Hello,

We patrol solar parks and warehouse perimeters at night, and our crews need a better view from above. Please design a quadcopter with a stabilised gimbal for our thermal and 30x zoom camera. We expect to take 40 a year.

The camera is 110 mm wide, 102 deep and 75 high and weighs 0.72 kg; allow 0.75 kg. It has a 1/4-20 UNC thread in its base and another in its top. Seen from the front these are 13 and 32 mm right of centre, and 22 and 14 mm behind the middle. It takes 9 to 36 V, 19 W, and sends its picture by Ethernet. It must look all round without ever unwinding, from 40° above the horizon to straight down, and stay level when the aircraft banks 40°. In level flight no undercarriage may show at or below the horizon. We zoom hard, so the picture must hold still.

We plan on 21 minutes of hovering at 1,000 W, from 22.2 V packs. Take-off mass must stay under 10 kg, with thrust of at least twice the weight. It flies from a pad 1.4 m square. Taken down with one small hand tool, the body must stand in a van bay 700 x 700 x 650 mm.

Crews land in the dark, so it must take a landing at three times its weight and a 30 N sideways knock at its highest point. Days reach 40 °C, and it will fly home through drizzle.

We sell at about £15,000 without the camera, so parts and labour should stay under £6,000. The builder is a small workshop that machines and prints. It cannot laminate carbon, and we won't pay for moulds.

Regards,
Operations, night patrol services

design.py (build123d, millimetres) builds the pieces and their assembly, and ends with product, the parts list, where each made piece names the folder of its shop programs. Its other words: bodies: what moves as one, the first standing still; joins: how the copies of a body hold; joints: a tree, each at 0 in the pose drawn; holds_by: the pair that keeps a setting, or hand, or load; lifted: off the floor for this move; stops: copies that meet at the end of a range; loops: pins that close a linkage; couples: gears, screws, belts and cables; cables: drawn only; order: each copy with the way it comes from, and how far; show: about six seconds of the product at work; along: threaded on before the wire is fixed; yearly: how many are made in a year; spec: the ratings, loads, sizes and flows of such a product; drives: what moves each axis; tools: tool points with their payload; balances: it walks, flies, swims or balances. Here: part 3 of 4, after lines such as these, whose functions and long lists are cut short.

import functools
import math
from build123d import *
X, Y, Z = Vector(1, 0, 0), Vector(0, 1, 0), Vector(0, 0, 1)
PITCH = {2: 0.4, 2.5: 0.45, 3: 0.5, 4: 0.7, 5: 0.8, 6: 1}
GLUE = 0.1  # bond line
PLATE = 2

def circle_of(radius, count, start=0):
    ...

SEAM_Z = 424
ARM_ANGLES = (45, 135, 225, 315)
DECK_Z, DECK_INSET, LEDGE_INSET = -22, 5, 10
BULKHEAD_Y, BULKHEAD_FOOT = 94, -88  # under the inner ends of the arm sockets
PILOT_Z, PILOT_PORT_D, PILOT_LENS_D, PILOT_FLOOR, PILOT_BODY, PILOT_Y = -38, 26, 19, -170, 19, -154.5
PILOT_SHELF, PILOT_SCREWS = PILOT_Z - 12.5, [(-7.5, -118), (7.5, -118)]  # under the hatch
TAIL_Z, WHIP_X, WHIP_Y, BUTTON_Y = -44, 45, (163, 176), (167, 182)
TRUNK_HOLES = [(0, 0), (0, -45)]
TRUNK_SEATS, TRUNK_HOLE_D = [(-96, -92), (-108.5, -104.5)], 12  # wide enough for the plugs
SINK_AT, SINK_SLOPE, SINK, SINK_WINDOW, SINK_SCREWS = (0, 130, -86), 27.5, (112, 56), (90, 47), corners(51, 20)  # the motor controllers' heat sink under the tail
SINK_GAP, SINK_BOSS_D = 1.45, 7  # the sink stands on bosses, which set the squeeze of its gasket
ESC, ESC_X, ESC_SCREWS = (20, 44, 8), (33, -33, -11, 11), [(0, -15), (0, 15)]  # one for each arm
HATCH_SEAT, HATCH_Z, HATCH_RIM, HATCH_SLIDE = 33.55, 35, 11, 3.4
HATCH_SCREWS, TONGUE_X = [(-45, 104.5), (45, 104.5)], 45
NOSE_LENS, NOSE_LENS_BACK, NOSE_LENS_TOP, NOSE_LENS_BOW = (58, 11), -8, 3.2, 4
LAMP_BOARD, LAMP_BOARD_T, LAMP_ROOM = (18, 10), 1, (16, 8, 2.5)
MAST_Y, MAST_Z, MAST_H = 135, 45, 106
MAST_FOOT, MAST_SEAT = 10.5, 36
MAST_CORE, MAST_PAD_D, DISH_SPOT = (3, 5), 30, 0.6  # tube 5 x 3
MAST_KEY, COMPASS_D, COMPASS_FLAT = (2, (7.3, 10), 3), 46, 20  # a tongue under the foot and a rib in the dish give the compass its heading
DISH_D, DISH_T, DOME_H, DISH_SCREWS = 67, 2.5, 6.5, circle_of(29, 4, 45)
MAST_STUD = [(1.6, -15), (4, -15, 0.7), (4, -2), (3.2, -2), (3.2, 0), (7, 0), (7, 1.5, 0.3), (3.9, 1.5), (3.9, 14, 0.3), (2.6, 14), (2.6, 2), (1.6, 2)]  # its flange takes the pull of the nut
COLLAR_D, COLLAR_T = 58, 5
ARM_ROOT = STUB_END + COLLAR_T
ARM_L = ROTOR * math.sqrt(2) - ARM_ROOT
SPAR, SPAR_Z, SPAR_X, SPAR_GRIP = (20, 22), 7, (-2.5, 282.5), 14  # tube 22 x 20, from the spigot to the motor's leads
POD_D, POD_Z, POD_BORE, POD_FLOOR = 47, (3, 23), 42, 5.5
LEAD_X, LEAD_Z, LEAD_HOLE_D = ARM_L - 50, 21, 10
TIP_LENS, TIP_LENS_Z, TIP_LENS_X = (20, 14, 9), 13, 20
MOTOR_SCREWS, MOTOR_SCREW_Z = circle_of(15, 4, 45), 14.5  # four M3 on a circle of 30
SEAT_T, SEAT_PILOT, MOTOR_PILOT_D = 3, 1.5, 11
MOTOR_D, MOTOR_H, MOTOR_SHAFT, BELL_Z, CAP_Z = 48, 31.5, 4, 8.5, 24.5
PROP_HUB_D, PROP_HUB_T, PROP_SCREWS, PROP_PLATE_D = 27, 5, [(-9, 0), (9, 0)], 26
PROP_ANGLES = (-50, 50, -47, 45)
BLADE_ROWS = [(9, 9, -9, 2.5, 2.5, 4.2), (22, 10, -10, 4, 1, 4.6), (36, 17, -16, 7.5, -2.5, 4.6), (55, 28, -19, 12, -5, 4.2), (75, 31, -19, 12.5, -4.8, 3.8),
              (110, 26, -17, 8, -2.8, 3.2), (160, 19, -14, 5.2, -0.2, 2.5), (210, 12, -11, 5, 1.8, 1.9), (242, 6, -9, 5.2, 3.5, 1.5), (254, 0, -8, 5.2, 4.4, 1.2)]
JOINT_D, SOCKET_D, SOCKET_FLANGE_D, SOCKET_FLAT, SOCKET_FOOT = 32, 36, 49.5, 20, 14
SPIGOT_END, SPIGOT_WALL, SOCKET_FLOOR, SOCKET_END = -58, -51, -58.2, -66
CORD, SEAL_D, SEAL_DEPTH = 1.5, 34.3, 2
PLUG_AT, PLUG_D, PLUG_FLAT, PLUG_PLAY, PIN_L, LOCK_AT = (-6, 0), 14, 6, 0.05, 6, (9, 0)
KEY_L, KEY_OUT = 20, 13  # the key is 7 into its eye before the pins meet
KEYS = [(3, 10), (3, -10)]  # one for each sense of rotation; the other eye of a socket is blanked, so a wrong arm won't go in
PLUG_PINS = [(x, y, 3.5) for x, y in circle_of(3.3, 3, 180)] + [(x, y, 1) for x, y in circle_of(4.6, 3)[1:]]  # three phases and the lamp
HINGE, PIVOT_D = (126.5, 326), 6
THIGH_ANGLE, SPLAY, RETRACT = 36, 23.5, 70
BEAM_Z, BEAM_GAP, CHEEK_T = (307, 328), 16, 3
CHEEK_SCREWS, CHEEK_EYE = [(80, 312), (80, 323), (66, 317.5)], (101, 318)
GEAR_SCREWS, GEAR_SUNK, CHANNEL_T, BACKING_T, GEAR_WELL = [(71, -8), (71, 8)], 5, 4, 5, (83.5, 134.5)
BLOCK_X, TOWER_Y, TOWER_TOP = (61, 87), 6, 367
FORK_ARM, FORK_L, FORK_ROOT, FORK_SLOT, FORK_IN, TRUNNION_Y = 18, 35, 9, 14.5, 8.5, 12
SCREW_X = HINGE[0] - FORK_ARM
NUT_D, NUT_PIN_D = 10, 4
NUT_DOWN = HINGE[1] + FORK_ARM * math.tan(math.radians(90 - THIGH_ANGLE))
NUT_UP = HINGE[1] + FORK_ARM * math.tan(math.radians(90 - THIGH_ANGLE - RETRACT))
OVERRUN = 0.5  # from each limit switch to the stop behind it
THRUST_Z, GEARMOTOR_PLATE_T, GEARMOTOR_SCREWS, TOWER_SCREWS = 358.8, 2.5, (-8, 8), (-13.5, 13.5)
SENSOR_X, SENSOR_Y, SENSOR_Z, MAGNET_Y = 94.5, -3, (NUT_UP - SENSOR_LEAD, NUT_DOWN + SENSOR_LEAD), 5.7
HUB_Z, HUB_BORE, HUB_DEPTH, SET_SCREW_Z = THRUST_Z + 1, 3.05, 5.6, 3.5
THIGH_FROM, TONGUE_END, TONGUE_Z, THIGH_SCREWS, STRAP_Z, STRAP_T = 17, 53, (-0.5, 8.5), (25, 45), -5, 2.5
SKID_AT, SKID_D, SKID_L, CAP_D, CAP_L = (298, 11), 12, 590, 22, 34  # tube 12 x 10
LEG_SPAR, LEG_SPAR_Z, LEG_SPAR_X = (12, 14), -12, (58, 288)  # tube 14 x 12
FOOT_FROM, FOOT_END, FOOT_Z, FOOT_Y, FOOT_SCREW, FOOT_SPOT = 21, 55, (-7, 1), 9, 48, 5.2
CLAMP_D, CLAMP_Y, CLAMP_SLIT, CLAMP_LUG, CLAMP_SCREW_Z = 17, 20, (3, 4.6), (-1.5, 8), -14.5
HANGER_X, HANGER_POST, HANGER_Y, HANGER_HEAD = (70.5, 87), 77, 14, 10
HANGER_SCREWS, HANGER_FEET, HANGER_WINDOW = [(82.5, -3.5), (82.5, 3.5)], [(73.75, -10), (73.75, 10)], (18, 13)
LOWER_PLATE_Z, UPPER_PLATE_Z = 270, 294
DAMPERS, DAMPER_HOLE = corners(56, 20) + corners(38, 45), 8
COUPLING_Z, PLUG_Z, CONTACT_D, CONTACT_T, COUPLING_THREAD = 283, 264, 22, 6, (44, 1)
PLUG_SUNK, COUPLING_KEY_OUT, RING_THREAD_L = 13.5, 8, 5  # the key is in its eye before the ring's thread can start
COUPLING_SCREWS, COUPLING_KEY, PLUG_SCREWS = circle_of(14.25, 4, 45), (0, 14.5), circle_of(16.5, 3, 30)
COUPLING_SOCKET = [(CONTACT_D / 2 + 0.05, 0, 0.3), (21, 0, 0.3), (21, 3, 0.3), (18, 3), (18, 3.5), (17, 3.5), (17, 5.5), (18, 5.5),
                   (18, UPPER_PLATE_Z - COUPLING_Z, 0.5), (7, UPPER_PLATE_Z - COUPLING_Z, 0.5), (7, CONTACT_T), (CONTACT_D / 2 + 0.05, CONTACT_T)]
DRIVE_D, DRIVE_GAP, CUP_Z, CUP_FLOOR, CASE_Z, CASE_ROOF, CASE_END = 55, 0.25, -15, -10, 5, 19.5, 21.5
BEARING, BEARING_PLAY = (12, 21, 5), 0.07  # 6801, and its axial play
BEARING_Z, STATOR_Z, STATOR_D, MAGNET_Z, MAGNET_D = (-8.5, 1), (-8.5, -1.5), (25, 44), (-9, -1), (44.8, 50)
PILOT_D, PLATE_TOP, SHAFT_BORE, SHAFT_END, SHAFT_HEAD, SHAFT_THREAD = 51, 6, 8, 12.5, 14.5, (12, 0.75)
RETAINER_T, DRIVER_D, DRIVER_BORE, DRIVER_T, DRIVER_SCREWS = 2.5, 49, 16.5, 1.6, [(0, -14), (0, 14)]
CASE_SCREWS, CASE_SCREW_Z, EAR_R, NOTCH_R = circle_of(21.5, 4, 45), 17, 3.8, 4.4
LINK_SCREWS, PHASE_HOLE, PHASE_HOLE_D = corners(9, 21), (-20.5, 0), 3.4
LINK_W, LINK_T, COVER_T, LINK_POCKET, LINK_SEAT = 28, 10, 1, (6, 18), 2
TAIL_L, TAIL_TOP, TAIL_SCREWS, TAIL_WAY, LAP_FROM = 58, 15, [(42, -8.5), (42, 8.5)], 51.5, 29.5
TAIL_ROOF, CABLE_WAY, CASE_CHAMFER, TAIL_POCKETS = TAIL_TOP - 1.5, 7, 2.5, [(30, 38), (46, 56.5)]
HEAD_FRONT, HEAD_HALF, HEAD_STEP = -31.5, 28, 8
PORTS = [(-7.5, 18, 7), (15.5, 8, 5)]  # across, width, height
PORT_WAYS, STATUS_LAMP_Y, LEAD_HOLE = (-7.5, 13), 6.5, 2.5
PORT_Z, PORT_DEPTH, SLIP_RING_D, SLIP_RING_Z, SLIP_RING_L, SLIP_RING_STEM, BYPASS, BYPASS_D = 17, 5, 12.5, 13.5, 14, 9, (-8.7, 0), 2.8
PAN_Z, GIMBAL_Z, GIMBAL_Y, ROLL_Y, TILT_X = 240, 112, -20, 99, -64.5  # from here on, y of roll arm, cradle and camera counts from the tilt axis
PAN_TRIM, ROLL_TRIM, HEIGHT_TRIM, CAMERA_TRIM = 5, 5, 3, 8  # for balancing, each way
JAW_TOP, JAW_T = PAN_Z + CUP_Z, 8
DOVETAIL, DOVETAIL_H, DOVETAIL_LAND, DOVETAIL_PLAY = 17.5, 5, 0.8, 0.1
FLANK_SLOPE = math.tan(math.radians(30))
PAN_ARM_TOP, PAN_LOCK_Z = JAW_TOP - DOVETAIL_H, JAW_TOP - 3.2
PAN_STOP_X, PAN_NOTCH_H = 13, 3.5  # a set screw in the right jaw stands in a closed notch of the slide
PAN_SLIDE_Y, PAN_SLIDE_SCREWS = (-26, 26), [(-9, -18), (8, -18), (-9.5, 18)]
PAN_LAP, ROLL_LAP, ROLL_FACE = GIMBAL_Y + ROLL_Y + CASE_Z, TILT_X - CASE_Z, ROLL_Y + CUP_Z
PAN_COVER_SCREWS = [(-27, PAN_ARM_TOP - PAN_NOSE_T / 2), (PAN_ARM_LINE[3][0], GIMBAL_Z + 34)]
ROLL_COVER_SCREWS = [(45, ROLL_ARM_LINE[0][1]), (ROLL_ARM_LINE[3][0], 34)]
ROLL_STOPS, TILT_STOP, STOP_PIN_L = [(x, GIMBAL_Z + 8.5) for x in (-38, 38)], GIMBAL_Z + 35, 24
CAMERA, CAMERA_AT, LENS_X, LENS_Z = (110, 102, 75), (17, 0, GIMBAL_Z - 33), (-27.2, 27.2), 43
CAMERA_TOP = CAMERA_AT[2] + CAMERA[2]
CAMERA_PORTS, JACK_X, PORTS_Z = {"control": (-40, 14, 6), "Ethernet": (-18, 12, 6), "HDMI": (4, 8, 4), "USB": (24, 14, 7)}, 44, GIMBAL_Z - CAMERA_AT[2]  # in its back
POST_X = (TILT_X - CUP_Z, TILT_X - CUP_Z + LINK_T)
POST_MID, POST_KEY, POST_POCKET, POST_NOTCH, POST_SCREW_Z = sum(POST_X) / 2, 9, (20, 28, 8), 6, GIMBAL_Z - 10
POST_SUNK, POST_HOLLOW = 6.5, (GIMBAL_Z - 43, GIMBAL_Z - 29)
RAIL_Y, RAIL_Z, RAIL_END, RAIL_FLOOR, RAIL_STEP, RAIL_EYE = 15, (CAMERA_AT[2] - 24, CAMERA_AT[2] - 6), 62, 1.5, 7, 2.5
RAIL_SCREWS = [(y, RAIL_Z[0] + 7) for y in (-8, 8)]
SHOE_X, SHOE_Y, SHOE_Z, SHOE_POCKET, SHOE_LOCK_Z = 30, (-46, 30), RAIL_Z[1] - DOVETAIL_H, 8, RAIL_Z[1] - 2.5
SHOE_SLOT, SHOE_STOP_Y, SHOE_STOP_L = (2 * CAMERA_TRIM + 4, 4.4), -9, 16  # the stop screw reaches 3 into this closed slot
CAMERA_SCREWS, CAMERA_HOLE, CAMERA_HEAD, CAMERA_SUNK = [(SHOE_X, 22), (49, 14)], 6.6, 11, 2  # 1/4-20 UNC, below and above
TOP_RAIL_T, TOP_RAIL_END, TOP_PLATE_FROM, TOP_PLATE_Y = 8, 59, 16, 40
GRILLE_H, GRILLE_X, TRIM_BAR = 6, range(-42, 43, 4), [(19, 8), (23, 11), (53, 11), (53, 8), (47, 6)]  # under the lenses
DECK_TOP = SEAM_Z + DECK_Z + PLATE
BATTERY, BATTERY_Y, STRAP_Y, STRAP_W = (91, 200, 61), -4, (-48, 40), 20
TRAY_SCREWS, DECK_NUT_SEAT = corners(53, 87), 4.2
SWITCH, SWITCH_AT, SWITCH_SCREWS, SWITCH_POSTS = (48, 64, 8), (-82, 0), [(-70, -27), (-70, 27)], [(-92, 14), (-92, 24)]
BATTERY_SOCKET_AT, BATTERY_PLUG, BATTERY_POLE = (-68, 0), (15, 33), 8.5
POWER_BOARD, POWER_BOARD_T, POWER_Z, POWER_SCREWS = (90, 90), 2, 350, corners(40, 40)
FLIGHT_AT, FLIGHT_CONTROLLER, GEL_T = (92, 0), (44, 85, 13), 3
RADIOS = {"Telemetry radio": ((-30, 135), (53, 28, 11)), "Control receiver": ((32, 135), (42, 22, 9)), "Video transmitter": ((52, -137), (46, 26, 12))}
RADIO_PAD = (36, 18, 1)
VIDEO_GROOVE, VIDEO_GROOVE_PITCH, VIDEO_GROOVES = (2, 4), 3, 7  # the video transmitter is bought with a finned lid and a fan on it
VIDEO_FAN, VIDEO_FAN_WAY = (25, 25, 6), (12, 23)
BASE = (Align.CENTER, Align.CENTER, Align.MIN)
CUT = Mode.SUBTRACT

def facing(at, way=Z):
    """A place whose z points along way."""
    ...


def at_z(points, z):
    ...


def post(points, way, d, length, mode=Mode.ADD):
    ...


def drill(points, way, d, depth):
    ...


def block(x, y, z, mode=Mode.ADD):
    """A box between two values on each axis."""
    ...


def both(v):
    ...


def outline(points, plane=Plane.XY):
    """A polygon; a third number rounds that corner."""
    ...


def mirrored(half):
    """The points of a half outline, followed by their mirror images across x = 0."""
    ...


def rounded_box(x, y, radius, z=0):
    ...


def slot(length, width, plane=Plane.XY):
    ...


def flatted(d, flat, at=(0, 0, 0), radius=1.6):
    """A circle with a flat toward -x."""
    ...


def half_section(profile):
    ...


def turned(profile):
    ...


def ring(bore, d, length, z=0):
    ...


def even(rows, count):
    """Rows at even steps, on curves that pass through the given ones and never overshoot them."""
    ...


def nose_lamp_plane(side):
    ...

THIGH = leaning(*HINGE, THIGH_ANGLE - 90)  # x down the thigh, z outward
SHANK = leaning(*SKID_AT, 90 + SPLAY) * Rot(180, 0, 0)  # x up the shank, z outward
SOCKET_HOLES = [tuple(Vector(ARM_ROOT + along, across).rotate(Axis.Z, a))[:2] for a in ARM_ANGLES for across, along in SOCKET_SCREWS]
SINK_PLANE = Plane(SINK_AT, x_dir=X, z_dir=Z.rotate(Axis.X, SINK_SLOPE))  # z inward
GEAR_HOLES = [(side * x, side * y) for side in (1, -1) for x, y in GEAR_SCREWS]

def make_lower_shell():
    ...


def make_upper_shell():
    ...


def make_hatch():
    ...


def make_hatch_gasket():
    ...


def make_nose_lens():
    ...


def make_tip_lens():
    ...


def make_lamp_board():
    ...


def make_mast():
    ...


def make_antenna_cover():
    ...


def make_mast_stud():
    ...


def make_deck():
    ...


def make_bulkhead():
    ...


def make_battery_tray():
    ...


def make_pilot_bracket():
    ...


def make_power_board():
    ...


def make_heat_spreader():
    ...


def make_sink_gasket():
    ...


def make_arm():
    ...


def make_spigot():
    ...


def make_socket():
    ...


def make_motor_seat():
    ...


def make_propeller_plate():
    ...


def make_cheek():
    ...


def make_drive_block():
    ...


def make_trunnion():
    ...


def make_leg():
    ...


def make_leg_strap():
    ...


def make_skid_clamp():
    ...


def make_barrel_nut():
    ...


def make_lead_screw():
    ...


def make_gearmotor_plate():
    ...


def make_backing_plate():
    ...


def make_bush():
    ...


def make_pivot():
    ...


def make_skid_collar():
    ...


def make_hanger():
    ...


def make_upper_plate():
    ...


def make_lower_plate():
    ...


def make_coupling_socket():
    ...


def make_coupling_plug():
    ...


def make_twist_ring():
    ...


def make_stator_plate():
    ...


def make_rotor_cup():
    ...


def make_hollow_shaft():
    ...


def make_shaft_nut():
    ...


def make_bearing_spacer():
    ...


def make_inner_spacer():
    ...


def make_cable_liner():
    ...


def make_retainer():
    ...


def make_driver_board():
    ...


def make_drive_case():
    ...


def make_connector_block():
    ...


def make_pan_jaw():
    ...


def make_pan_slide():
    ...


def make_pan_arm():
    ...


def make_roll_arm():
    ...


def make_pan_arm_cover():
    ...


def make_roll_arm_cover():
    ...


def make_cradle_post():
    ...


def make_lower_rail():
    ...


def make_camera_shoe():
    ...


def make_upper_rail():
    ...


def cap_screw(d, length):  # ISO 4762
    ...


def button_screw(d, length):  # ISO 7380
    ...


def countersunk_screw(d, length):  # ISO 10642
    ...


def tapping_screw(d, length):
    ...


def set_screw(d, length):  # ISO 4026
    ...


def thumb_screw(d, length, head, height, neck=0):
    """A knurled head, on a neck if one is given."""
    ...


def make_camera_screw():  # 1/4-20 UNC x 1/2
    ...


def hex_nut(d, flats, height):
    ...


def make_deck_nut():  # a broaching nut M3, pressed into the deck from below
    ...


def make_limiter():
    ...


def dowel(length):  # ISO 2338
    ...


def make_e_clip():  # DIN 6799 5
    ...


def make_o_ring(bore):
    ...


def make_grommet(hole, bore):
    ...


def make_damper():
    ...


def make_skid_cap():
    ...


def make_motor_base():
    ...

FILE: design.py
def wound_stator(bore, d, z):
    """Twenty-four teeth with their coils."""
    with BuildPart() as stator:
        add(ring(bore, d, z[1] - z[0] - 2, z[0] + 1))
        with Locations((0, 0, sum(z) / 2)):
            with PolarLocations(d / 2 - 3, 24, 7.5):
                Box(7, 0.8, z[1] - z[0], mode=CUT)
            with PolarLocations(d / 2 - 4, 24):
                Box(5, 2.6, z[1] - z[0])
    return stator.part


def make_motor_ring():
    grooves = [p for z in range(7) for low in [BELL_Z + 1.6 + 2 * z] for p in ((MOTOR_D / 2, low), (MOTOR_D / 2 - 0.4, low + 0.4), (MOTOR_D / 2, low + 0.8))]
    with BuildPart() as rim:
        revolve(half_section([(21.2, BELL_Z), (MOTOR_D / 2, BELL_Z), *grooves, (MOTOR_D / 2, CAP_Z), (21.2, CAP_Z)]), Axis.Z)
        with Locations((0, 0, BELL_Z)), PolarLocations(21.2, 22):  # gaps between the magnets
            Box(3, 1, CAP_Z - BELL_Z, align=BASE, mode=CUT)
    return rim.part


def make_motor_bell():
    r = MOTOR_SHAFT / 2
    with BuildPart() as bell:
        revolve(half_section([(0, 0.3), (3, 0.3), (3, 1.4), (r, 1.4), (r, CAP_Z - 0.4), (3, CAP_Z - 0.4), (3, CAP_Z + 0.5), (12.5, CAP_Z + 0.5), (13, 29), (17, 29), (21.5, CAP_Z), (MOTOR_D / 2, CAP_Z), (MOTOR_D / 2, CAP_Z + 1),
                              (18, MOTOR_H - 0.8), (13.5, MOTOR_H), (r, MOTOR_H), (r, MOTOR_H + 8.5, 0.4), (0, MOTOR_H + 8.5)]), Axis.Z)
        drill(at_z(circle_of(18.4, 9, 10), CAP_Z + 0.8), Z, 8, 10)
        drill(at_z(PROP_SCREWS, MOTOR_H), -Z, 3, 7)
    return bell.part


def blade_section(r, lead, trail, lead_z, trail_z, thick, hand):
    a, b = Vector(r, hand * trail, trail_z), Vector(r, hand * lead, lead_z)
    up, camber = X.cross(b - a).normalized() * hand, min(r / 60, 1) ** 2 * 0.04 * (b - a).length
    return Face(Wire([Edge.make_bezier(*[a, a + (b - a) * 0.45 + up * (camber + side * thick * 0.5), a + (b - a) * 0.95 + up * (camber + side * thick * 0.8), b][::side]) for side in (1, -1)]))


def make_propeller(hand):
    """hand 1 turns anticlockwise from above."""
    with BuildPart() as blade:
        loft([blade_section(*row, hand) for row in even(BLADE_ROWS, 20)])
    with BuildPart() as propeller:
        Cylinder(PROP_HUB_D / 2, PROP_HUB_T, align=BASE)
        add([blade.part, blade.part.rotate(Axis.Z, 180)])
        drill([(0, 0, 0)], Z, MOTOR_SHAFT + 0.05, PROP_HUB_T)
        drill(at_z(PROP_SCREWS, 0), Z, 3.2, PROP_HUB_T)
    return propeller.part


def unit_box(size, holes=(), d=3):
    """An electronics case that stands on z = 0, with blind threads in its underside."""
    with BuildPart() as case:
        extrude(rounded_box(both(size[0] / 2), both(size[1] / 2), min(size[:2]) / 10), size[2], dir=Z)
        if holes:
            drill(at_z(holes, 0), Z, d, 5.5)
    return case.part


def make_flight_controller():
    wide, long, high = FLIGHT_CONTROLLER
    with BuildPart() as case:
        add(unit_box(FLIGHT_CONTROLLER))
        with Locations((0, 0, high)), GridLocations(20, 12, 2, 6):  # sockets
            Box(13, 4.5, 8, mode=CUT)
    return case.part


def make_video_transmitter(size):
    long, _, high = size
    with BuildPart() as case:
        add(unit_box(size))
        with Locations((0, 0, high - VIDEO_GROOVE[1])), GridLocations(0, VIDEO_GROOVE_PITCH, 1, VIDEO_GROOVES):
            Box(long, *VIDEO_GROOVE, align=BASE, mode=CUT)
        add(Pos(0, 0, high) * unit_box(VIDEO_FAN))
        add(ring(*VIDEO_FAN_WAY, VIDEO_FAN[2], high), mode=CUT)
    return case.part


def make_arm_plug():
    with BuildPart() as plug:
        extrude(flatted(PLUG_D, PLUG_FLAT), 14, dir=Z)
        post([(0, 0, SPIGOT_WALL - SPIGOT_END)], Z, PLUG_D + 2, 2)
        for x, y, d in PLUG_PINS:
            add(Pos(x, y) * turned([(0, -PIN_L), (d / 2, -PIN_L, 0.3 * d), (d / 2, 0), (0, 0)]))
    return plug.part


def make_arm_receptacle():
    with BuildPart() as receptacle:
        extrude(flatted(PLUG_D, PLUG_FLAT), 14, dir=-Z)
        post([(0, 0, SOCKET_END - SOCKET_FLOOR)], -Z, PLUG_D + 2, 2)
        for x, y, d in PLUG_PINS:
            drill([(x, y, 0)], -Z, d, PIN_L + 1)
    return receptacle.part


def make_satellite_receiver():
    with BuildPart() as receiver:
        extrude(flatted(COMPASS_D, COMPASS_FLAT), 4.5, dir=Z)
    return receiver.part


def make_main_switch():
    with BuildPart() as switch:
        add(Pos(*SWITCH_AT) * unit_box(SWITCH))
        drill(at_z(SWITCH_SCREWS, 0), Z, 3.2, SWITCH[2])
    return switch.part


def make_battery():
    with BuildPart() as pack:
        Box(*BATTERY, align=BASE)
        fillet(pack.edges().filter_by(Axis.Y), 3)
    return pack.part


def make_battery_strap():
    half, top = BATTERY[0] / 2, PLATE + BATTERY[2]
    with BuildPart() as strap:
        for grow, mode in ((1, Mode.ADD), (0, CUT)):
            extrude(outline([(-half - grow, -grow), (half + grow, -grow), (half + grow, top + grow, 3 + grow), (-half - grow, top + grow, 3 + grow)], Plane.XZ), STRAP_W / 2, both=True, mode=mode)
    return strap.part


def battery_plug_body(grow, z, height):
    """Two corners are cut off, so that it goes in one way round."""
    x, y = [size / 2 + grow for size in BATTERY_PLUG]
    return extrude(outline([(x, -y), (x, y - 4), (x - 4, y), (4 - x, y), (-x, y - 4), (-x, -y)], Plane.XY.offset(z)), height, dir=Z, mode=Mode.PRIVATE)


def make_battery_socket():
    with BuildPart() as socket:
        add(battery_plug_body(0.5, 0, 16))
        add(battery_plug_body(-0.6, 4, 12), mode=CUT)
    return socket.part


def make_battery_plug():
    with BuildPart() as plug:
        add([battery_plug_body(-0.58, 4, 12), battery_plug_body(0.5, 16, 12)])
    return plug.part


def make_pilot_camera():
    half = PILOT_BODY / 2
    with BuildPart() as camera:
        Box(PILOT_BODY + 0.2, PILOT_BODY, PILOT_BODY)
        post([(0, -half, 0)], -Y, PILOT_LENS_D, 14)  # M12 lens in its hood
        drill([(0, -half - 14, 0)], Y, 15, 2.5)
        for side in (1, -1):
            drill([(side * (half + 0.1), 0, 0)], X * -side, 2, 5)
    return camera.part


def lens_glass(d, edge, crown):
    with BuildPart() as glass:
        with BuildSketch(Plane.XZ):
            with BuildLine():
                Polyline((0, edge + crown), (0, 0), (d / 2, 0), (d / 2, edge))
                TangentArc((0, edge + crown), (d / 2, edge), tangent=(1, 0))
            make_face()
        revolve(axis=Axis.Z)
    return glass.part


def make_whip():
    return turned([(0, -18), (3, -18, 0.4), (3, 0), (5, 0), (5, 14), (4, 18), (3.2, 70, 1.5), (0, 70)])


def make_arming_button():
    return turned([(0, -24), (6, -24, 0.4), (6, 0), (7.5, 0), (7.5, 1.5, 0.5), (4.5, 1.5), (4.5, 3, 0.5), (0, 3)])


def make_gearmotor():
    with BuildPart() as motor:
        revolve(half_section([(1.55, -1.5), (3, -1.5), (3, 0), (10, 0), (10, 14), (9.5, 14), (9.5, 29, 1), (0, 29), (0, 6), (1.55, 6)]), Axis.Z)
        drill([(0, y, 0) for y in GEARMOTOR_SCREWS], Z, 2, 5)
    return motor.part


def make_gearmotor_shaft():
    with BuildPart() as shaft:
        post([(0, 0, -8.5)], Z, 3, 14.4)
        block((1, 2), both(2), (-8.5, -2), CUT)
    return shaft.part


def make_magnet_ring():
    with BuildPart() as rotor:
        add(ring(*MAGNET_D, MAGNET_Z[1] - MAGNET_Z[0], MAGNET_Z[0]))
        with Locations((0, 0, MAGNET_Z[0])), PolarLocations(MAGNET_D[0] / 2, 22):
            Box(3, 1, MAGNET_Z[1] - MAGNET_Z[0], align=BASE, mode=CUT)
    return rotor.part


def make_camera():
    wide, deep, high = CAMERA
    front = -deep / 2
    with BuildPart() as camera:
        with BuildSketch():
            with BuildLine():
                Polyline((wide / 2, front + 3), (wide / 2, -front), (-wide / 2, -front), (-wide / 2, front + 3))
                ThreePointArc((-wide / 2, front + 3), (0, front), (wide / 2, front + 3))
            make_face()
        extrude(amount=high, dir=Z)
        chamfer(camera.edges().filter_by(Axis.Y), 1.5)
        extrude(outline(mirrored(TRIM_BAR), Plane.XZ.offset(0.6 - front)), 5, dir=Y)
        block(both(wide), (front, front + 5), (0, GRILLE_H), CUT)
        for x in GRILLE_X:
            block((x - 1, x + 1), (front + 5, front + 7), (1.5, GRILLE_H - 1), CUT)
        extrude(outline([(-wide, -1), (wide, -1), (wide, high + 1), (-wide, high + 1)], Plane.XZ.offset(-front - 7))
                - outline([(u, high / 2 + v, 2.5) for u, v in zip((0.4 - wide / 2, wide / 2 - 0.4, wide / 2 - 0.4, 0.4 - wide / 2), sorted(both(high / 2 - 0.4) * 2))], Plane.XZ.offset(-front - 7)),
                0.5, dir=Y, mode=CUT)  # seam of the front panel
        zoom, thermal = [facing((x, front, LENS_Z), -Y) for x in LENS_X]
        add(zoom * turned([(0, -9), (16.5, -9), (16.5, -6), (18.5, -6), (21, 0), (0, 0)]), mode=CUT)
        add(thermal * turned([(0, -6), (21.5, -6), (21.5, 0), (0, 0)]), mode=CUT)
        add(thermal * turned([(14, -6), (20, -6), (20, 2, 1), (16.5, 2), (14, -1)]))
        for (x, y), z, way in zip(CAMERA_SCREWS, (0, high), (Z, -Z)):
            drill([(x - CAMERA_AT[0], y, z)], way, 6.35, 9)
        for x, width, height in CAMERA_PORTS.values():
            block((x - width / 2, x + width / 2), (-front - 5, -front), (PORTS_Z - height / 2, PORTS_Z + height / 2), CUT)
        drill([(JACK_X, -front, PORTS_Z)], -Y, 5.5, 9)  # jack 5.5 x 2.1
    return camera.part


# ================================================================ places
HULL = Pos(0, 0, SEAM_Z)
MAST = HULL * Pos(0, MAST_Y, MAST_Z)
ARMS = [Rot(0, 0, a) * Pos(ARM_ROOT, 0, SEAM_Z) for a in ARM_ANGLES]
JOINTS = [a * Plane((0, 0, 0), x_dir=Z, z_dir=X).location for a in ARMS]
TIPS = [a * Plane.YZ.shift_origin((0, 0, TIP_LENS_Z)).offset(ARM_L + TIP_LENS_X).location for a in ARMS]
MOTORS = [a * Pos(ARM_L, 0, POD_Z[1] + SEAT_T) for a in ARMS]
ROTORS = [Pos(m.position) * Rot(0, 0, a) for m, a in zip(MOTORS, PROP_ANGLES)]
NOSE_LAMPS = [HULL * nose_lamp_plane(side).location for side in (1, -1)]
SIDES = [Rot(0, 0, a) for a in (0, 180)]
NUTS = [s * Plane((SCREW_X, 0, NUT_DOWN), x_dir=X, z_dir=-Y).location for s in SIDES]
GEARMOTORS = [s * Pos(SCREW_X, 0, TOWER_TOP + GEARMOTOR_PLATE_T) for s in SIDES]
AHEAD = Pos(0, GIMBAL_Y, 0)  # roll arm, cradle and camera
DRIVES = [Plane(at, x_dir=x, z_dir=z).location for at, x, z in (((0, 0, PAN_Z), Y, Z), ((0, GIMBAL_Y + ROLL_Y, GIMBAL_Z), Z, Y), ((TILT_X, GIMBAL_Y, GIMBAL_Z), Y, -X))]
COUPLING = DRIVES[0] * Pos(0, 0, COUPLING_Z - PAN_Z)
PORT_PLACES = [DRIVES[0] * Plane((HEAD_FRONT + PORT_DEPTH, y, PORT_Z), x_dir=Y, z_dir=-X).location for y, _, _ in PORTS]
POWER, HEAT_SINK = Pos(0, 0, POWER_Z), HULL * SINK_PLANE.offset(-SINK_GAP).location
BATTERY_SOCKET = Pos(*BATTERY_SOCKET_AT, DECK_TOP + SWITCH[2])

BUSH_PLACES = {"Pan arm": facing((0, PAN_LAP, GIMBAL_Z + TAIL_WAY), -Y), "Roll arm": AHEAD * facing((ROLL_LAP, TAIL_WAY, GIMBAL_Z), X)}
LINER_PLACES = {name: Plane(at, x_dir=x, z_dir=z).location for name, at, x, z in (
    ("Pan slide", (0, 0, JAW_TOP), Y, -Z), ("Pan arm", (0, 0, PAN_ARM_TOP), Y, -Z), ("Roll arm", (0, GIMBAL_Y + ROLL_FACE, GIMBAL_Z), X, -Y), ("Cradle post", (POST_X[0], GIMBAL_Y, GIMBAL_Z), Z, X))}
SENSOR_AT = (POST_X[1] - POST_POCKET[2] / 2, -POST_POCKET[0] / 2, GIMBAL_Z)
DRIVER_Z = PLATE_TOP + RETAINER_T


def flank(rise):
    """The half width of a dovetail so far from its wide face."""
    return DOVETAIL - (rise - DOVETAIL_LAND) * FLANK_SLOPE


def port_socket(width, height):
    with BuildPart() as socket:
        extrude(rounded_box(both(width / 2 - GLUE), both(height / 2 - GLUE), 1.6), PORT_DEPTH, dir=Z)
        block(both(width / 2 - 1.2), both(height / 2 - 1.2), (1.5, PORT_DEPTH), CUT)
    return socket.part


def make_limit_switch():
    with BuildPart() as switch:
        extrude(slot(11.8, 6), 4, both=True)
    return switch.part


def cup_pin(d, length, bore, depth):
    """A plain round unit with a blind bore in its underside."""
    return turned([(bore / 2, 0), (d / 2, 0), (d / 2, length), (0, length), (0, depth), (bore / 2, depth)])


def disc(d, length):
    return turned([(0, 0), (d / 2, 0), (d / 2, length), (0, length)])


if __name__ == "__main__":
    arm, spigot, socket, limiter, seat, plate = make_arm(), make_spigot(), make_socket(), make_limiter(), make_motor_seat(), make_propeller_plate()
    spar, leg_spar = ring(*SPAR, SPAR_X[1] - SPAR_X[0]), ring(*LEG_SPAR, LEG_SPAR_X[1] - LEG_SPAR_X[0])
    base, winding, bell, rim, motor_bearing = make_motor_base(), wound_stator(15, 41.6, (9.5, 23.5)), make_motor_bell(), make_motor_ring(), ring(MOTOR_SHAFT + 0.06, 11, 4)
    anticlockwise, clockwise = make_propeller(1), make_propeller(-1)
    lamp, tip_lens, nose_lens, bulkhead = make_lamp_board(), make_tip_lens(), make_nose_lens(), make_bulkhead()
    arm_grommet, trunk_grommet = make_grommet(LEAD_HOLE_D, 8), make_grommet(TRUNK_HOLE_D, 9)
    arm_plug, receptacle, o_ring, esc = make_arm_plug(), make_arm_receptacle(), make_o_ring(JOINT_D), unit_box(ESC, ESC_SCREWS, 2.5)
    lock_screw, deck_nut, strap, whip, whip_nut = thumb_screw(5, 16, 14, 3.5, 4), make_deck_nut(), make_battery_strap(), make_whip(), hex_nut(6, 10, 3.2)
    cheek, drive_block, trunnion, leg, leg_strap, clamp, nut, lead_screw = make_cheek(), make_drive_block(), make_trunnion(), make_leg(), make_leg_strap(), make_skid_clamp(), make_barrel_nut(), make_lead_screw()
    gearmotor, gearmotor_shaft, gearmotor_plate, backing, switch = make_gearmotor(), make_gearmotor_shaft(), make_gearmotor_plate(), make_backing_plate(), make_limit_switch()
    bush, pivot, clip, collar, cap, skid, clamp_screw = make_bush(), make_pivot(), make_e_clip(), make_skid_collar(), make_skid_cap(), ring(10, SKID_D, SKID_L, -SKID_L / 2), thumb_screw(4, 10, 10, 4, 3)
    washer, magnet, grub, insert, contacts = ring(6.1, 9, 1), disc(3, 2), set_screw(2.5, 3), ring(3, 4, 4, -4), disc(CONTACT_D, CONTACT_T)
    hanger, damper, jaw, cable_bush, sleeve = make_hanger(), make_damper(), make_pan_jaw(), ring(CABLE_WAY, SHAFT_BORE - GLUE, 2.5), ring(1.8, LEAD_HOLE - GLUE, 4)
    stator_plate, cup, shaft, shaft_nut, spacer, retainer = make_stator_plate(), make_rotor_cup(), make_hollow_shaft(), make_shaft_nut(), make_bearing_spacer(), make_retainer()
    driver, case, stator, magnet_ring, encoder_magnet = make_driver_board(), make_drive_case(), wound_stator(*STATOR_D, STATOR_Z), make_magnet_ring(), ring(10, 15, 2.5)
    inner_ring, outer_ring, inner_spacer, liner, camera_screw = ring(BEARING[0], 14.9, BEARING[2]), ring(15.4, *BEARING[1:]), make_inner_spacer(), make_cable_liner(), make_camera_screw()
    radios = [Pos(*at, DECK_TOP + RADIO_PAD[2]) * make(size) for make, (at, size) in zip((unit_box, unit_box, make_video_transmitter), RADIOS.values())]
    radio_pad = unit_box(RADIO_PAD)
    deck_z, beam_y = SEAM_Z + DECK_Z, BEAM_GAP + CHEEK_T
    assembly = Compound(children=[
        HULL * make_lower_shell(),  # Lower shell-1
        HULL * make_upper_shell(),  # Upper shell-1
        HULL * make_hatch(),  # Hatch-1
        HULL * Pos(0, 0, HATCH_SEAT) * make_hatch_gasket(),  # Hatch gasket-1
        *[HULL * Pos(x, y, HATCH_Z) * insert for x, y in HATCH_SCREWS],  # Hatch insert
        *[HULL * Pos(x, y, HATCH_Z + 3.5) * ring(3.2, 7, 0.5) for x, y in HATCH_SCREWS],  # Sealing washer
        *[HULL * Pos(x, y, HATCH_Z + 4) * cap_screw(3, 8) for x, y in HATCH_SCREWS],  # Hatch screw
        *[p * nose_lens for p in NOSE_LAMPS],  # Nose lens
        *[p * tip_lens for p in TIPS],  # Tip lens
        *[p * Pos(0, 0, -LAMP_BOARD_T) * lamp for p in TIPS + [n * Pos(0, 0, NOSE_LENS_BACK) for n in NOSE_LAMPS]],  # Lamp board
        MAST * make_mast(),  # Mast-1
        MAST * make_mast_stud(),  # Mast stud-1
        MAST * ring(*MAST_CORE, MAST_H, MAST_STUD[-1][1]),  # Mast core-1
        MAST * ring(2.5, 2 * MAST_STUD[0][0] - GLUE, 18, MAST_STUD[-1][1] - 18),  # Mast sleeve-1
        HULL * facing((0, MAST_Y, MAST_SEAT), -Z) * hex_nut(8, 13, 4),  # Mast nut-1
        MAST * Pos(0, 0, MAST_H + DISH_T) * make_satellite_receiver(),  # Satellite receiver-1
        MAST * Pos(0, 0, MAST_H + DISH_T) * make_antenna_cover(),  # Antenna cover-1
        *[MAST * facing(p, -Z) * tapping_screw(2.2, 6.5) for p in at_z(DISH_SCREWS, MAST_H + DISH_SPOT)],  # Antenna screw
        HULL * Pos(0, PILOT_Y, PILOT_Z) * make_pilot_camera(),  # Pilot camera-1
        HULL * facing((0, PILOT_Y - PILOT_BODY / 2 - 11.5, PILOT_Z), -Y) * lens_glass(14.9, 1, 1.3),  # Pilot lens-1
        HULL * facing((0, PILOT_FLOOR, PILOT_Z), -Y) * ring(PILOT_LENS_D - 0.8, PILOT_PORT_D + 0.2, 4),  # Lens seal-1
        HULL * make_pilot_bracket(),  # Pilot bracket-1
        *[HULL * facing((side * (PILOT_BODY / 2 + 2.6), PILOT_Y, PILOT_Z), X * side) * cap_screw(2, 6) for side in (1, -1)],  # Pilot screw
        *[HULL * Pos(x, y, PILOT_SHELF + 2.5) * tapping_screw(2.9, 9.5) for x, y in PILOT_SCREWS],  # Bracket screw
        *[HULL * facing((x, WHIP_Y[1], TAIL_Z), Y) * whip for x in both(WHIP_X)],  # Whip antenna
        *[HULL * facing((x, WHIP_Y[0], TAIL_Z), -Y) * whip_nut for x in both(WHIP_X)],  # Whip nut
        HULL * facing((0, BUTTON_Y[1], TAIL_Z), Y) * make_arming_button(),  # Arming button-1
        HULL * facing((0, BUTTON_Y[0], TAIL_Z), -Y) * hex_nut(12, 18, 6),  # Button nut-1
        *[HULL * Pos(*at, z[1]) * trunk_grommet for at, z in zip(TRUNK_HOLES, TRUNK_SEATS)],  # Trunk grommet
        HEAT_SINK * make_heat_spreader(),  # Heat spreader-1
        HEAT_SINK * Pos(0, 0, SINK_GAP - PLATE) * make_sink_gasket(),  # Sink gasket-1
        *[HEAT_SINK * Pos(x, 0, 0) * esc for x in ESC_X],  # Motor controller
        *[HEAT_SINK * facing((x, y, -PLATE), -Z) * cap_screw(2.5, 6) for x in ESC_X for _, y in ESC_SCREWS],  # Controller screw
        *[HEAT_SINK * facing(p, -Z) * insert for p in at_z(SINK_SCREWS, 0)],  # Sink insert
        *[HEAT_SINK * facing(p, -Z) * button_screw(3, 6) for p in at_z(SINK_SCREWS, -PLATE)],  # Sink screw

        Pos(0, 0, deck_z) * make_deck(),  # Deck-1
        *[HULL * Plane.XZ.offset(y - PLATE / 2).location * bulkhead for y in both(BULKHEAD_Y)],  # Bulkhead
        *[j * socket for j in JOINTS],  # Socket
        *[facing(p, -Z) * cap_screw(3, 10) for p in at_z(SOCKET_HOLES, deck_z)],  # Socket screw
        *[j * Pos(*PLUG_AT, SOCKET_FLOOR) * receptacle for j in JOINTS],  # Arm receptacle
        *[j * Pos(0, 0, -COLLAR_T - SEAL_DEPTH / 2) * o_ring for j in JOINTS],  # Arm seal
        *[j * facing((*LOCK_AT, SOCKET_END), -Z) * lock_screw for j in JOINTS],  # Arm lock screw
        Pos(0, 0, DECK_TOP) * make_battery_tray(),  # Battery tray-1
        *[Pos(x, y, DECK_TOP + PLATE) * countersunk_screw(3, 8) for x, y in TRAY_SCREWS],  # Tray screw
        *[Pos(x, y, deck_z) * deck_nut for x, y in TRAY_SCREWS],  # Tray nut
        *[Pos(x, y, deck_z) * deck_nut for x, y in SWITCH_SCREWS],  # Switch nut
        Pos(0, 0, DECK_TOP) * make_main_switch(),  # Main switch-1
        *[Pos(x, y, DECK_TOP + SWITCH[2]) * button_screw(3, 12) for x, y in SWITCH_SCREWS],  # Switch screw
        Pos(0, BATTERY_Y, DECK_TOP + PLATE) * make_battery(),  # Battery-1
        *[Pos(0, y, DECK_TOP) * strap for y in STRAP_Y],  # Battery strap
        POWER * make_power_board(),  # Power board-1
        BATTERY_SOCKET * make_battery_socket(),  # Battery socket-1
        BATTERY_SOCKET * make_battery_plug(),  # Battery plug-1
        *[POWER * Pos(x, y, 0) * insert for x, y in POWER_SCREWS],  # Board insert
        *[POWER * Pos(x, y, POWER_BOARD_T) * button_screw(3, 6) for x, y in POWER_SCREWS],  # Board screw
        Pos(*FLIGHT_AT, DECK_TOP) * unit_box((FLIGHT_CONTROLLER[0] - 4, FLIGHT_CONTROLLER[1] - 15, GEL_T)),  # Damping pad-1
        Pos(*FLIGHT_AT, DECK_TOP + GEL_T) * make_flight_controller(),  # Flight controller-1
        *[Pos(*at, DECK_TOP) * radio_pad for at, _ in RADIOS.values()],  # Radio pad
        radios[0],  # Telemetry radio-1
        radios[1],  # Control receiver-1
        radios[2],  # Video transmitter-1

        *[a * arm for a in ARMS],  # Arm
        *[a * facing((SPAR_X[0], 0, SPAR_Z), X) * spar for a in ARMS],  # Arm spar
        *[a * Pos(ARM_L + x, y, MOTOR_SCREW_Z) * limiter for a in ARMS for x, y in MOTOR_SCREWS],  # Motor sleeve
        *[a * Pos(LEAD_X, 0, LEAD_Z) * arm_grommet for a in ARMS],  # Arm grommet
        *[j * spigot for j in JOINTS],  # Spigot
        *[j * Pos(*KEYS[k % 2], SPIGOT_END - KEY_OUT) * dowel(KEY_L) for k, j in enumerate(JOINTS)],  # Arm key
        *[j * Pos(*KEYS[1 - k % 2], SOCKET_FLOOR - 8) * dowel(8) for k, j in enumerate(JOINTS)],  # Blanking pin
        *[j * Pos(*PLUG_AT, SPIGOT_END) * arm_plug for j in JOINTS],  # Arm plug
        *[m * Pos(0, 0, -SEAT_T) * seat for m in MOTORS],  # Motor seat
        *[m * base for m in MOTORS],  # Motor base
        *[m * winding for m in MOTORS],  # Motor stator
        *[m * Pos(0, 0, z) * motor_bearing for m in MOTORS for z in (1.5, CAP_Z - 4.5)],  # Motor bearing
        *[r * bell for r in ROTORS],  # Motor bell
        *[r * rim for r in ROTORS],  # Motor ring
        *[a * facing((ARM_L + x, y, MOTOR_SCREW_Z), -Z) * cap_screw(3, 16) for a in ARMS for x, y in MOTOR_SCREWS],  # Motor screw
        *[r * Pos(0, 0, MOTOR_H) * anticlockwise for r in ROTORS[0::2]],  # Propeller CCW
        *[r * Pos(0, 0, MOTOR_H) * clockwise for r in ROTORS[1::2]],  # Propeller CW
        *[r * Pos(0, 0, MOTOR_H + PROP_HUB_T) * plate for r in ROTORS],  # Propeller plate
        *[r * Pos(x, y, MOTOR_H + PROP_HUB_T + PLATE) * cap_screw(3, 12) for r in ROTORS for x, y in PROP_SCREWS],  # Propeller screw

        *[Plane.XZ.offset(y).location * cheek for y in (-beam_y, BEAM_GAP)],  # Cheek
        *[s * drive_block for s in SIDES],  # Drive block
        *[facing((side * x, way * beam_y, z), Y * way) * button_screw(3, 10) for way in (1, -1) for side in (1, -1) for x, z in CHEEK_SCREWS],  # Cheek screw
        *[s * Pos(0, 0, BEAM_Z[1] + CHANNEL_T) * backing for s in SIDES],  # Backing plate
        *[facing(p, -Z) * cap_screw(4, 25) for p in at_z(GEAR_HOLES, BEAM_Z[0] + GEAR_SUNK)],  # Beam screw
        *[s * Pos(SENSOR_X, SENSOR_Y, z) * Plane.XZ.location * switch for s in SIDES for z in SENSOR_Z],  # Limit switch
        *[g * gearmotor for g in GEARMOTORS],  # Leg motor
        *[g * gearmotor_shaft for g in GEARMOTORS],  # Leg motor shaft
        *[g * Pos(0, 0, -GEARMOTOR_PLATE_T) * gearmotor_plate for g in GEARMOTORS],  # Leg motor plate
        *[g * facing((0, y, -GEARMOTOR_PLATE_T), -Z) * cap_screw(2, 6) for g in GEARMOTORS for y in GEARMOTOR_SCREWS],  # Leg motor screw
        *[g * Pos(x, 0, 0) * cap_screw(3, 8) for g in GEARMOTORS for x in TOWER_SCREWS],  # Tower screw
        *[s * Pos(SCREW_X, 0, HUB_Z) * lead_screw for s in SIDES],  # Lead screw
        *[s * facing((SCREW_X + 4, 0, HUB_Z + SET_SCREW_Z), X) * grub for s in SIDES],  # Set screw
        *[s * Pos(SCREW_X, 0, z) * washer for s in SIDES for z in (THRUST_Z, TOWER_TOP - 1)],  # Thrust washer
        *[n * nut for n in NUTS],  # Barrel nut
        *[n * facing((2.4 - NUT_D / 2, 0, MAGNET_Y), -X) * magnet for n in NUTS],  # Nut magnet
        *[s * THIGH * trunnion for s in SIDES],  # Trunnion
        *[s * facing((HINGE[0], way * TRUNNION_Y, HINGE[1]), Y * way) * bush for s in SIDES for way in (1, -1)],  # Bush
        *[facing((side * HINGE[0], -beam_y, HINGE[1]), -Y) * pivot for side in (1, -1)],  # Pivot
        *[Plane((side * HINGE[0], beam_y + 0.15, HINGE[1]), x_dir=Z, z_dir=Y).location * clip for side in (1, -1)],  # Pivot clip
        *[s * SHANK * leg for s in SIDES],  # Leg
        *[s * SHANK * facing((LEG_SPAR_X[0], 0, LEG_SPAR_Z), X) * leg_spar for s in SIDES],  # Leg spar
        *[s * THIGH * Pos(0, 0, STRAP_Z - STRAP_T) * leg_strap for s in SIDES],  # Leg strap
        *[s * THIGH * facing((x, 0, STRAP_Z - STRAP_T), -Z) * cap_screw(4, 14) for s in SIDES for x in THIGH_SCREWS],  # Leg screw
        *[s * SHANK * clamp for s in SIDES],  # Skid clamp
        *[s * SHANK * Pos(FOOT_SCREW, 0, FOOT_SPOT) * button_screw(3, 10) for s in SIDES],  # Foot screw
        *[s * SHANK * facing((CLAMP_LUG[1], 0, CLAMP_SCREW_Z), X) * clamp_screw for s in SIDES],  # Skid screw
        *[s * SHANK * facing((0, 0, 0), Y) * skid for s in SIDES],  # Skid
        *[s * facing((SKID_AT[0], way * CLAMP_Y, SKID_AT[1]), Y * way) * collar for s in SIDES for way in (1, -1)],  # Skid collar
        *[s * facing((SKID_AT[0], way * (SKID_L / 2 + 6), SKID_AT[1]), Y * -way) * cap for s in SIDES for way in (1, -1)],  # Skid cap

        *[s * hanger for s in SIDES],  # Hanger
        *[s * facing(p, -Z) * cap_screw(3, 16) for s in SIDES for p in at_z(HANGER_SCREWS, BEAM_Z[0] - HANGER_HEAD)],  # Hanger screw
        Pos(0, 0, LOWER_PLATE_Z) * make_lower_plate(),  # Lower damper plate-1
        *[s * facing(p, -Z) * button_screw(3, 8) for s in SIDES for p in at_z(HANGER_FEET, LOWER_PLATE_Z)],  # Plate screw
        *[Pos(x, y, LOWER_PLATE_Z + PLATE) * damper for x, y in DAMPERS],  # Damper
        Pos(0, 0, UPPER_PLATE_Z) * make_upper_plate(),  # Upper damper plate-1
        *[Pos(x, y, UPPER_PLATE_Z + PLATE) * button_screw(3, 8) for x, y in COUPLING_SCREWS],  # Coupling screw
        COUPLING * make_coupling_socket(),  # Coupling socket-1
        COUPLING * Pos(0, 0, COUPLING_SOCKET[5][1] + 1) * make_o_ring(2 * COUPLING_SOCKET[5][0]),  # Friction ring-1
        COUPLING * make_twist_ring(),  # Twist ring-1
        COUPLING * make_coupling_plug(),  # Coupling plug-1
        COUPLING * Pos(*COUPLING_KEY, -COUPLING_KEY_OUT) * dowel(2 * COUPLING_KEY_OUT),  # Coupling key-1
        *[COUPLING * Pos(0, 0, z) * contacts for z in (0, -CONTACT_T)],  # Contact block
        *[COUPLING * Pos(x, y, -PLUG_SUNK) * cap_screw(3, 10) for x, y in PLUG_SCREWS],  # Plug screw
        DRIVES[0] * make_connector_block(),  # Connector block-1
        PORT_PLACES[0] * port_socket(*PORTS[0][1:]),  # Aux socket-1
        PORT_PLACES[1] * port_socket(*PORTS[1][1:]),  # USB socket-1
        DRIVES[0] * facing((HEAD_FRONT, STATUS_LAMP_Y, PORT_Z), X) * disc(LEAD_HOLE - GLUE, 7),  # Status lamp-1
        *[DRIVES[0] * facing((HEAD_FRONT + PORT_DEPTH, y, PORT_Z), X) * sleeve for y in PORT_WAYS],  # Lead sleeve
        DRIVES[0] * Pos(0, 0, SLIP_RING_Z) * cup_pin(SLIP_RING_D, SLIP_RING_L, SHAFT_BORE, 6),  # Slip ring-1
        DRIVES[0] * Pos(0, 0, SLIP_RING_Z - SLIP_RING_STEM) * disc(SHAFT_BORE - 0.1, SLIP_RING_STEM + 5.9),  # Slip ring rotor-1

        *[d * stator_plate for d in DRIVES],  # Stator plate
        *[d * stator for d in DRIVES],  # Gimbal stator
        *[d * Pos(0, 0, z) * outer_ring for d in DRIVES for z in BEARING_Z],  # Bearing outer ring
        *[d * Pos(0, 0, z) * inner_ring for d in DRIVES for z in BEARING_Z],  # Bearing inner ring
        *[d * Pos(0, 0, BEARING_Z[0] + BEARING[2]) * spacer for d in DRIVES],  # Bearing spacer
        *[d * Pos(0, 0, BEARING_Z[0] + BEARING[2]) * inner_spacer for d in DRIVES],  # Inner spacer
        *[d * Pos(0, 0, PLATE_TOP) * retainer for d in DRIVES],  # Retainer
        *[d * Pos(0, 0, DRIVER_Z) * driver for d in DRIVES],  # Driver board
        *[d * Pos(x, y, DRIVER_Z + DRIVER_T) * cap_screw(2, 8) for d in DRIVES for x, y in DRIVER_SCREWS],  # Driver screw
        *[d * case for d in DRIVES[1:]],  # Drive case
        *[d * Pos(x, y, CASE_SCREW_Z) * cap_screw(2.5, 16) for d in DRIVES for x, y in CASE_SCREWS],  # Case screw
        *[d * cup for d in DRIVES],  # Rotor cup
        *[d * magnet_ring for d in DRIVES],  # Gimbal rotor
        *[d * shaft for d in DRIVES],  # Hollow shaft
        *[d * Pos(0, 0, PLATE_TOP) * shaft_nut for d in DRIVES],  # Shaft nut
        *[d * Pos(0, 0, SHAFT_END - 2.5) * encoder_magnet for d in DRIVES],  # Encoder magnet

        *[s * jaw for s in SIDES],  # Pan jaw
        *[DRIVES[0] * facing(p, -Z) * cap_screw(3, 10) for p in at_z(LINK_SCREWS, CUP_Z - JAW_T + 3.2)],  # Jaw screw
        facing((-flank(JAW_TOP - PAN_LOCK_Z - 1.14) - 14, 0, PAN_LOCK_Z), -X) * thumb_screw(3, 14, 8, 8),  # Pan lock screw-1
        facing((PAN_STOP_X + 14, 0, PAN_LOCK_Z), X) * set_screw(3, 14),  # Pan stop screw-1
        make_pan_slide(),  # Pan slide-1
        *[place * cable_bush for place in BUSH_PLACES.values()],  # Cable bush
        *[place * liner for place in LINER_PLACES.values()],  # Cable liner
        *[Pos(x, y, JAW_TOP) * countersunk_screw(3, 10) for x, y in PAN_SLIDE_SCREWS],  # Slide screw
        make_pan_arm(),  # Pan arm-1
        Plane.YZ.offset(LINK_W / 2 - COVER_T).location * make_pan_arm_cover(),  # Pan arm cover-1
        AHEAD * make_roll_arm(),  # Roll arm-1
        AHEAD * Pos(0, 0, GIMBAL_Z - LINK_W / 2) * make_roll_arm_cover(),  # Roll arm cover-1
        *[p * cap_screw(2, 5) for p in [facing((LINK_W / 2, *q), X) for q in PAN_COVER_SCREWS] + [AHEAD * facing((*q, GIMBAL_Z - LINK_W / 2), -Z) for q in ROLL_COVER_SCREWS]],  # Cover screw
        *[d * facing(p, -Z) * cap_screw(3, 16) for d in DRIVES[1:] for p in at_z(TAIL_SCREWS, CASE_Z - LINK_T + 3.2)],  # Lap screw
        *[DRIVES[1] * facing(p, -Z) * cap_screw(3, 6) for p in at_z(LINK_SCREWS, CUP_Z - LINK_SEAT)],  # Roll arm screw
        *[AHEAD * p * dowel(STOP_PIN_L) for p in (*[facing((x, ROLL_FACE - LINK_T, z), Y) for x, z in ROLL_STOPS], facing((POST_X[1], -POST_KEY, TILT_STOP), -X))],  # Stop pin
        AHEAD * make_cradle_post(),  # Cradle post-1
        *[DRIVES[2] * facing(p, -Z) * cap_screw(3, 8) for p in at_z(LINK_SCREWS, CUP_Z - LINK_T + POST_SUNK)],  # Post screw
        AHEAD * facing((POST_MID, -LINK_W / 2, POST_SCREW_Z), -Y) * button_screw(3, 4),  # Blanking screw-1
        AHEAD * facing(SENSOR_AT, Y) * unit_box((7, 7, 2.5)),  # Inertial sensor-1
        AHEAD * Pos(POST_MID, POST_KEY, CAMERA_TOP - 6) * dowel(12),  # Rail key-1
        AHEAD * make_lower_rail(),  # Lower rail-1
        *[AHEAD * facing((POST_X[0] + 4.2, y, z), -X) * cap_screw(4, 14) for y, z in RAIL_SCREWS],  # Rail screw
        AHEAD * make_camera_shoe(),  # Camera shoe-1
        AHEAD * facing((SHOE_X + flank(SHOE_LOCK_Z - 1.14 - SHOE_Z) + 16, 0, SHOE_LOCK_Z), X) * thumb_screw(3, 16, 10, 8),  # Shoe lock screw-1
        AHEAD * facing((SHOE_X, SHOE_STOP_Y, RAIL_Z[0]), -Z) * thumb_screw(4, SHOE_STOP_L, 9, 5),  # Shoe stop screw-1
        AHEAD * make_upper_rail(),  # Upper rail-1
        AHEAD * Pos(POST_MID, 0, CAMERA_TOP + TOP_RAIL_T) * thumb_screw(4, 16, 13, 5),  # Rail knob-1
        AHEAD * Pos(*CAMERA_AT) * make_camera(),  # Camera-1
        AHEAD * Pos(*CAMERA_AT) * facing((LENS_X[0], 9 - CAMERA[1] / 2, LENS_Z), -Y) * lens_glass(32.8, 1.5, 3),  # Zoom lens-1
        AHEAD * Pos(*CAMERA_AT) * facing((LENS_X[1], 6 - CAMERA[1] / 2, LENS_Z), -Y) * lens_glass(27.8, 3, 3),  # Thermal lens-1
        *[AHEAD * facing((*at, z), way) * camera_screw for at, z, way in zip(CAMERA_SCREWS, (SHOE_Z + 4.5, CAMERA_TOP + TOP_RAIL_T - CAMERA_SUNK), (-Z, Z))],  # Camera screw
    ])


# ================================================================ the product
CARBON, BLACK, ANODISED, BRIGHT, STEEL, OPAL = "#2a2a2c paint", "#25262a paint", "#26272b anodised", "aluminium", "stainless steel", "#e9e7e1 translucent plastic"
ALLOY, STRONG_ALLOY, NYLON, LAMINATE = "aluminium 6061-T6", "aluminium 7075-T6", "PA12", "phenolic laminate"
MOTOR_NAME = "outrunner motor 42 x 14, 330 rpm/V, 22.2 V 900 W"
CAMERA_NAME = "thermal and 30x zoom camera, 9 to 36 V 19 W"
GIMBAL_MOTOR = "frameless gimbal motor 50 x 8, 24 slots, 22 poles, 12 V 12 W"
LEG_MOTOR = "gear motor 20 mm, 30:1, 12 V 2 W, 360 rpm"
ARM_CONNECTOR = "round connector pair 14 mm with floating contacts, 3 x 45 A and 2 x 2 A"
SLIP_RING = "capsule slip ring 12.5 mm, 12 x 2 A"


def made(name, material, finish, **more):
    return {name: {"folder": name.lower().replace(" ", "_"), "material": material, "finish": finish, **more}}


def bought(name, what, finish=None, grams=None, **more):
    return {name: {"bought": what, **({"finish": finish} if finish else {}), **({"grams": grams} if grams else {}), **more}}


def thread(d, start, end, male=False, pitch=None):
    return {"male": male, "d": d, "pitch": pitch or PITCH[d], "from": list(start), "to": list(end)}


def threads(d, points, z0, z1, male=False, pitch=None):
    return [thread(d, (x, y, z0), (x, y, z1), male, pitch) for x, y in points]


def axial(d, z0, z1, male, pitch=None):
    return threads(d, [(0, 0)], z0, z1, male, pitch)


def knurled(name, d, length, finish="blackened steel"):
    return bought(name, f"knurled thumb screw M{d} x {length} with nylon locking patch", finish, material="stainless steel 303", threads=axial(d, 0, -length, True))


def one(name, k=0):
    return f"{name}-{k + 1}"


def some(name, count, k=0):
    """The k-th set of so many copies."""
    return [one(name, k * count + i) for i in range(count)]


def each(k, *names):
    return [one(name, k) for name in names]


def point(place, *at):
    return [round(v, 3) for v in (place * Pos(*at)).position] if at else [round(v, 3) for v in place.position]


def way_of(place, way):
    return [round(v, 5) for v in (place * Pos(way)).position - place.position]


def put(copies, way=None, travel=30, **more):
    return {"put": [copies] if isinstance(copies, str) else copies, **({"from": list(way), "travel": travel} if way is not None else {}), **more}


def group(name, *steps):
    return {"group": name, "steps": list(steps)}


def motor_of(k):
    return each(k, "Motor base", "Motor stator", "Motor bell", "Motor ring") + some("Motor bearing", 2, k)


def propeller(k):
    return one(("Propeller CCW", "Propeller CW")[k % 2], k // 2)


def drive_fixed(k):
    return (each(k, "Stator plate", "Gimbal stator", "Bearing spacer", "Retainer", "Driver board") + some("Bearing outer ring", 2, k) + some("Driver screw", 2, k) + some("Case screw", 4, k)
            + [one("Drive case", k - 1) if k else "Connector block-1"])


def drive_turning(k):
    return each(k, "Rotor cup", "Gimbal rotor", "Hollow shaft", "Inner spacer", "Shaft nut", "Encoder magnet") + some("Bearing inner ring", 2, k)


def arm_steps(k):
    out, back = way_of(ARMS[k], X), way_of(ARMS[k], -X)
    return [
        group(f"root {k + 1}", put(one("Spigot", k)), put(one("Arm key", k), back), put(one("Arm plug", k), out, 90)),
        group(f"arm {k + 1}", put(one("Arm", k)), put(one("Arm spar", k), back, 290), put(one("Lamp board", k), out), put(one("Tip lens", k), out), put(one("Arm grommet", k), Z),
              put(f"@root {k + 1}", back, 40), put(one("Motor seat", k), Z), put(some("Motor sleeve", 4, k), -Z, 40), put(motor_of(k), Z), put(some("Motor screw", 4, k), -Z, 40))]

def leg_drive_steps(k):
    out = way_of(SIDES[k], X)
    return [
        group(f"leg motor {k + 1}", put(each(k, "Leg motor", "Leg motor shaft")), put(one("Leg motor plate", k), -Z), put(some("Leg motor screw", 2, k), -Z), put(one("Thrust washer", 2 * k + 1), -Z),
              put(one("Lead screw", k), -Z), put(one("Set screw", k), out)),
        group(f"nut {k + 1}", put(one("Barrel nut", k)), put(one("Nut magnet", k), way_of(SIDES[k], -X))),
        group(f"leg drive {k + 1}", put(one("Drive block", k)), put(some("Limit switch", 2, k), Y), put(f"@nut {k + 1}", out), put(one("Thrust washer", 2 * k), Z), put(f"@leg motor {k + 1}", Z, 70),
              put(some("Tower screw", 2, k), Z, 45)),
        group(f"trunnion {k + 1}", put(one("Trunnion", k)), put(one("Bush", 2 * k), way_of(SIDES[k], Y)), put(one("Bush", 2 * k + 1), way_of(SIDES[k], -Y)))]


def leg_steps(k):
    aft, fore = way_of(SIDES[k], Y), way_of(SIDES[k], -Y)
    return [
        group(f"skid {k + 1}", put(one("Skid clamp", k)), put(one("Skid", k), aft, 340), put(one("Skid screw", k), way_of(SIDES[k] * SHANK, X), 12),
              put(one("Skid collar", 2 * k), aft, 300), put(one("Skid collar", 2 * k + 1), fore, 300), put(one("Skid cap", 2 * k), aft, 40), put(one("Skid cap", 2 * k + 1), fore, 40)),
        group(f"leg {k + 1}", put(one("Leg", k)), put(one("Leg spar", k), way_of(SIDES[k] * SHANK, -X), 280), put(f"@skid {k + 1}", way_of(SIDES[k] * SHANK, -X), 50), put(one("Foot screw", k), way_of(SIDES[k] * SHANK, Z)))]


def drive_steps(k):
    rear, front = way_of(DRIVES[k], Z), way_of(DRIVES[k], -Z)
    return [
        group(f"gimbal rotor {k + 1}", put(one("Rotor cup", k)), put(one("Hollow shaft", k), front, 40), put(one("Gimbal rotor", k), rear)),
        group(f"gimbal drive {k + 1}", put(one("Stator plate", k)), put(each(2 * k, "Bearing outer ring", "Bearing inner ring"), rear), put(each(k, "Bearing spacer", "Inner spacer"), rear),
              put(each(2 * k + 1, "Bearing outer ring", "Bearing inner ring"), rear), put(one("Gimbal stator", k), front), put(f"@gimbal rotor {k + 1}", front, 40), put(one("Shaft nut", k), rear),
              put(one("Encoder magnet", k), rear), put(one("Retainer", k), rear), put(one("Driver board", k), rear), put(some("Driver screw", 2, k), rear),
              put(one("Drive case", k - 1) if k else "@connector block", rear), put(some("Case screw", 4, k), rear))]


ARM_NAMES = ("rear right", "rear left", "front left", "front right")
SIDE_NAMES = ("right", "left")
NUT_TRAVEL = round(NUT_DOWN - NUT_UP, 3)
NUT_RANGE = [-OVERRUN, NUT_TRAVEL + OVERRUN]
LEG_RANGE = [round(90 - THIGH_ANGLE - math.degrees(math.atan2(NUT_DOWN - down - HINGE[1], FORK_ARM)), 2) for down in NUT_RANGE]
BALANCING = [("pan slide", "pan link", "pan arm", (0, 0, JAW_TOP), PAN_TRIM, "Pan slide", "Pan lock screw", "Pan stop screw"),
             ("camera shoe", "cradle", "camera", (SHOE_X, GIMBAL_Y, SHOE_Z), CAMERA_TRIM, "Camera shoe", "Shoe lock screw", "Shoe stop screw")]
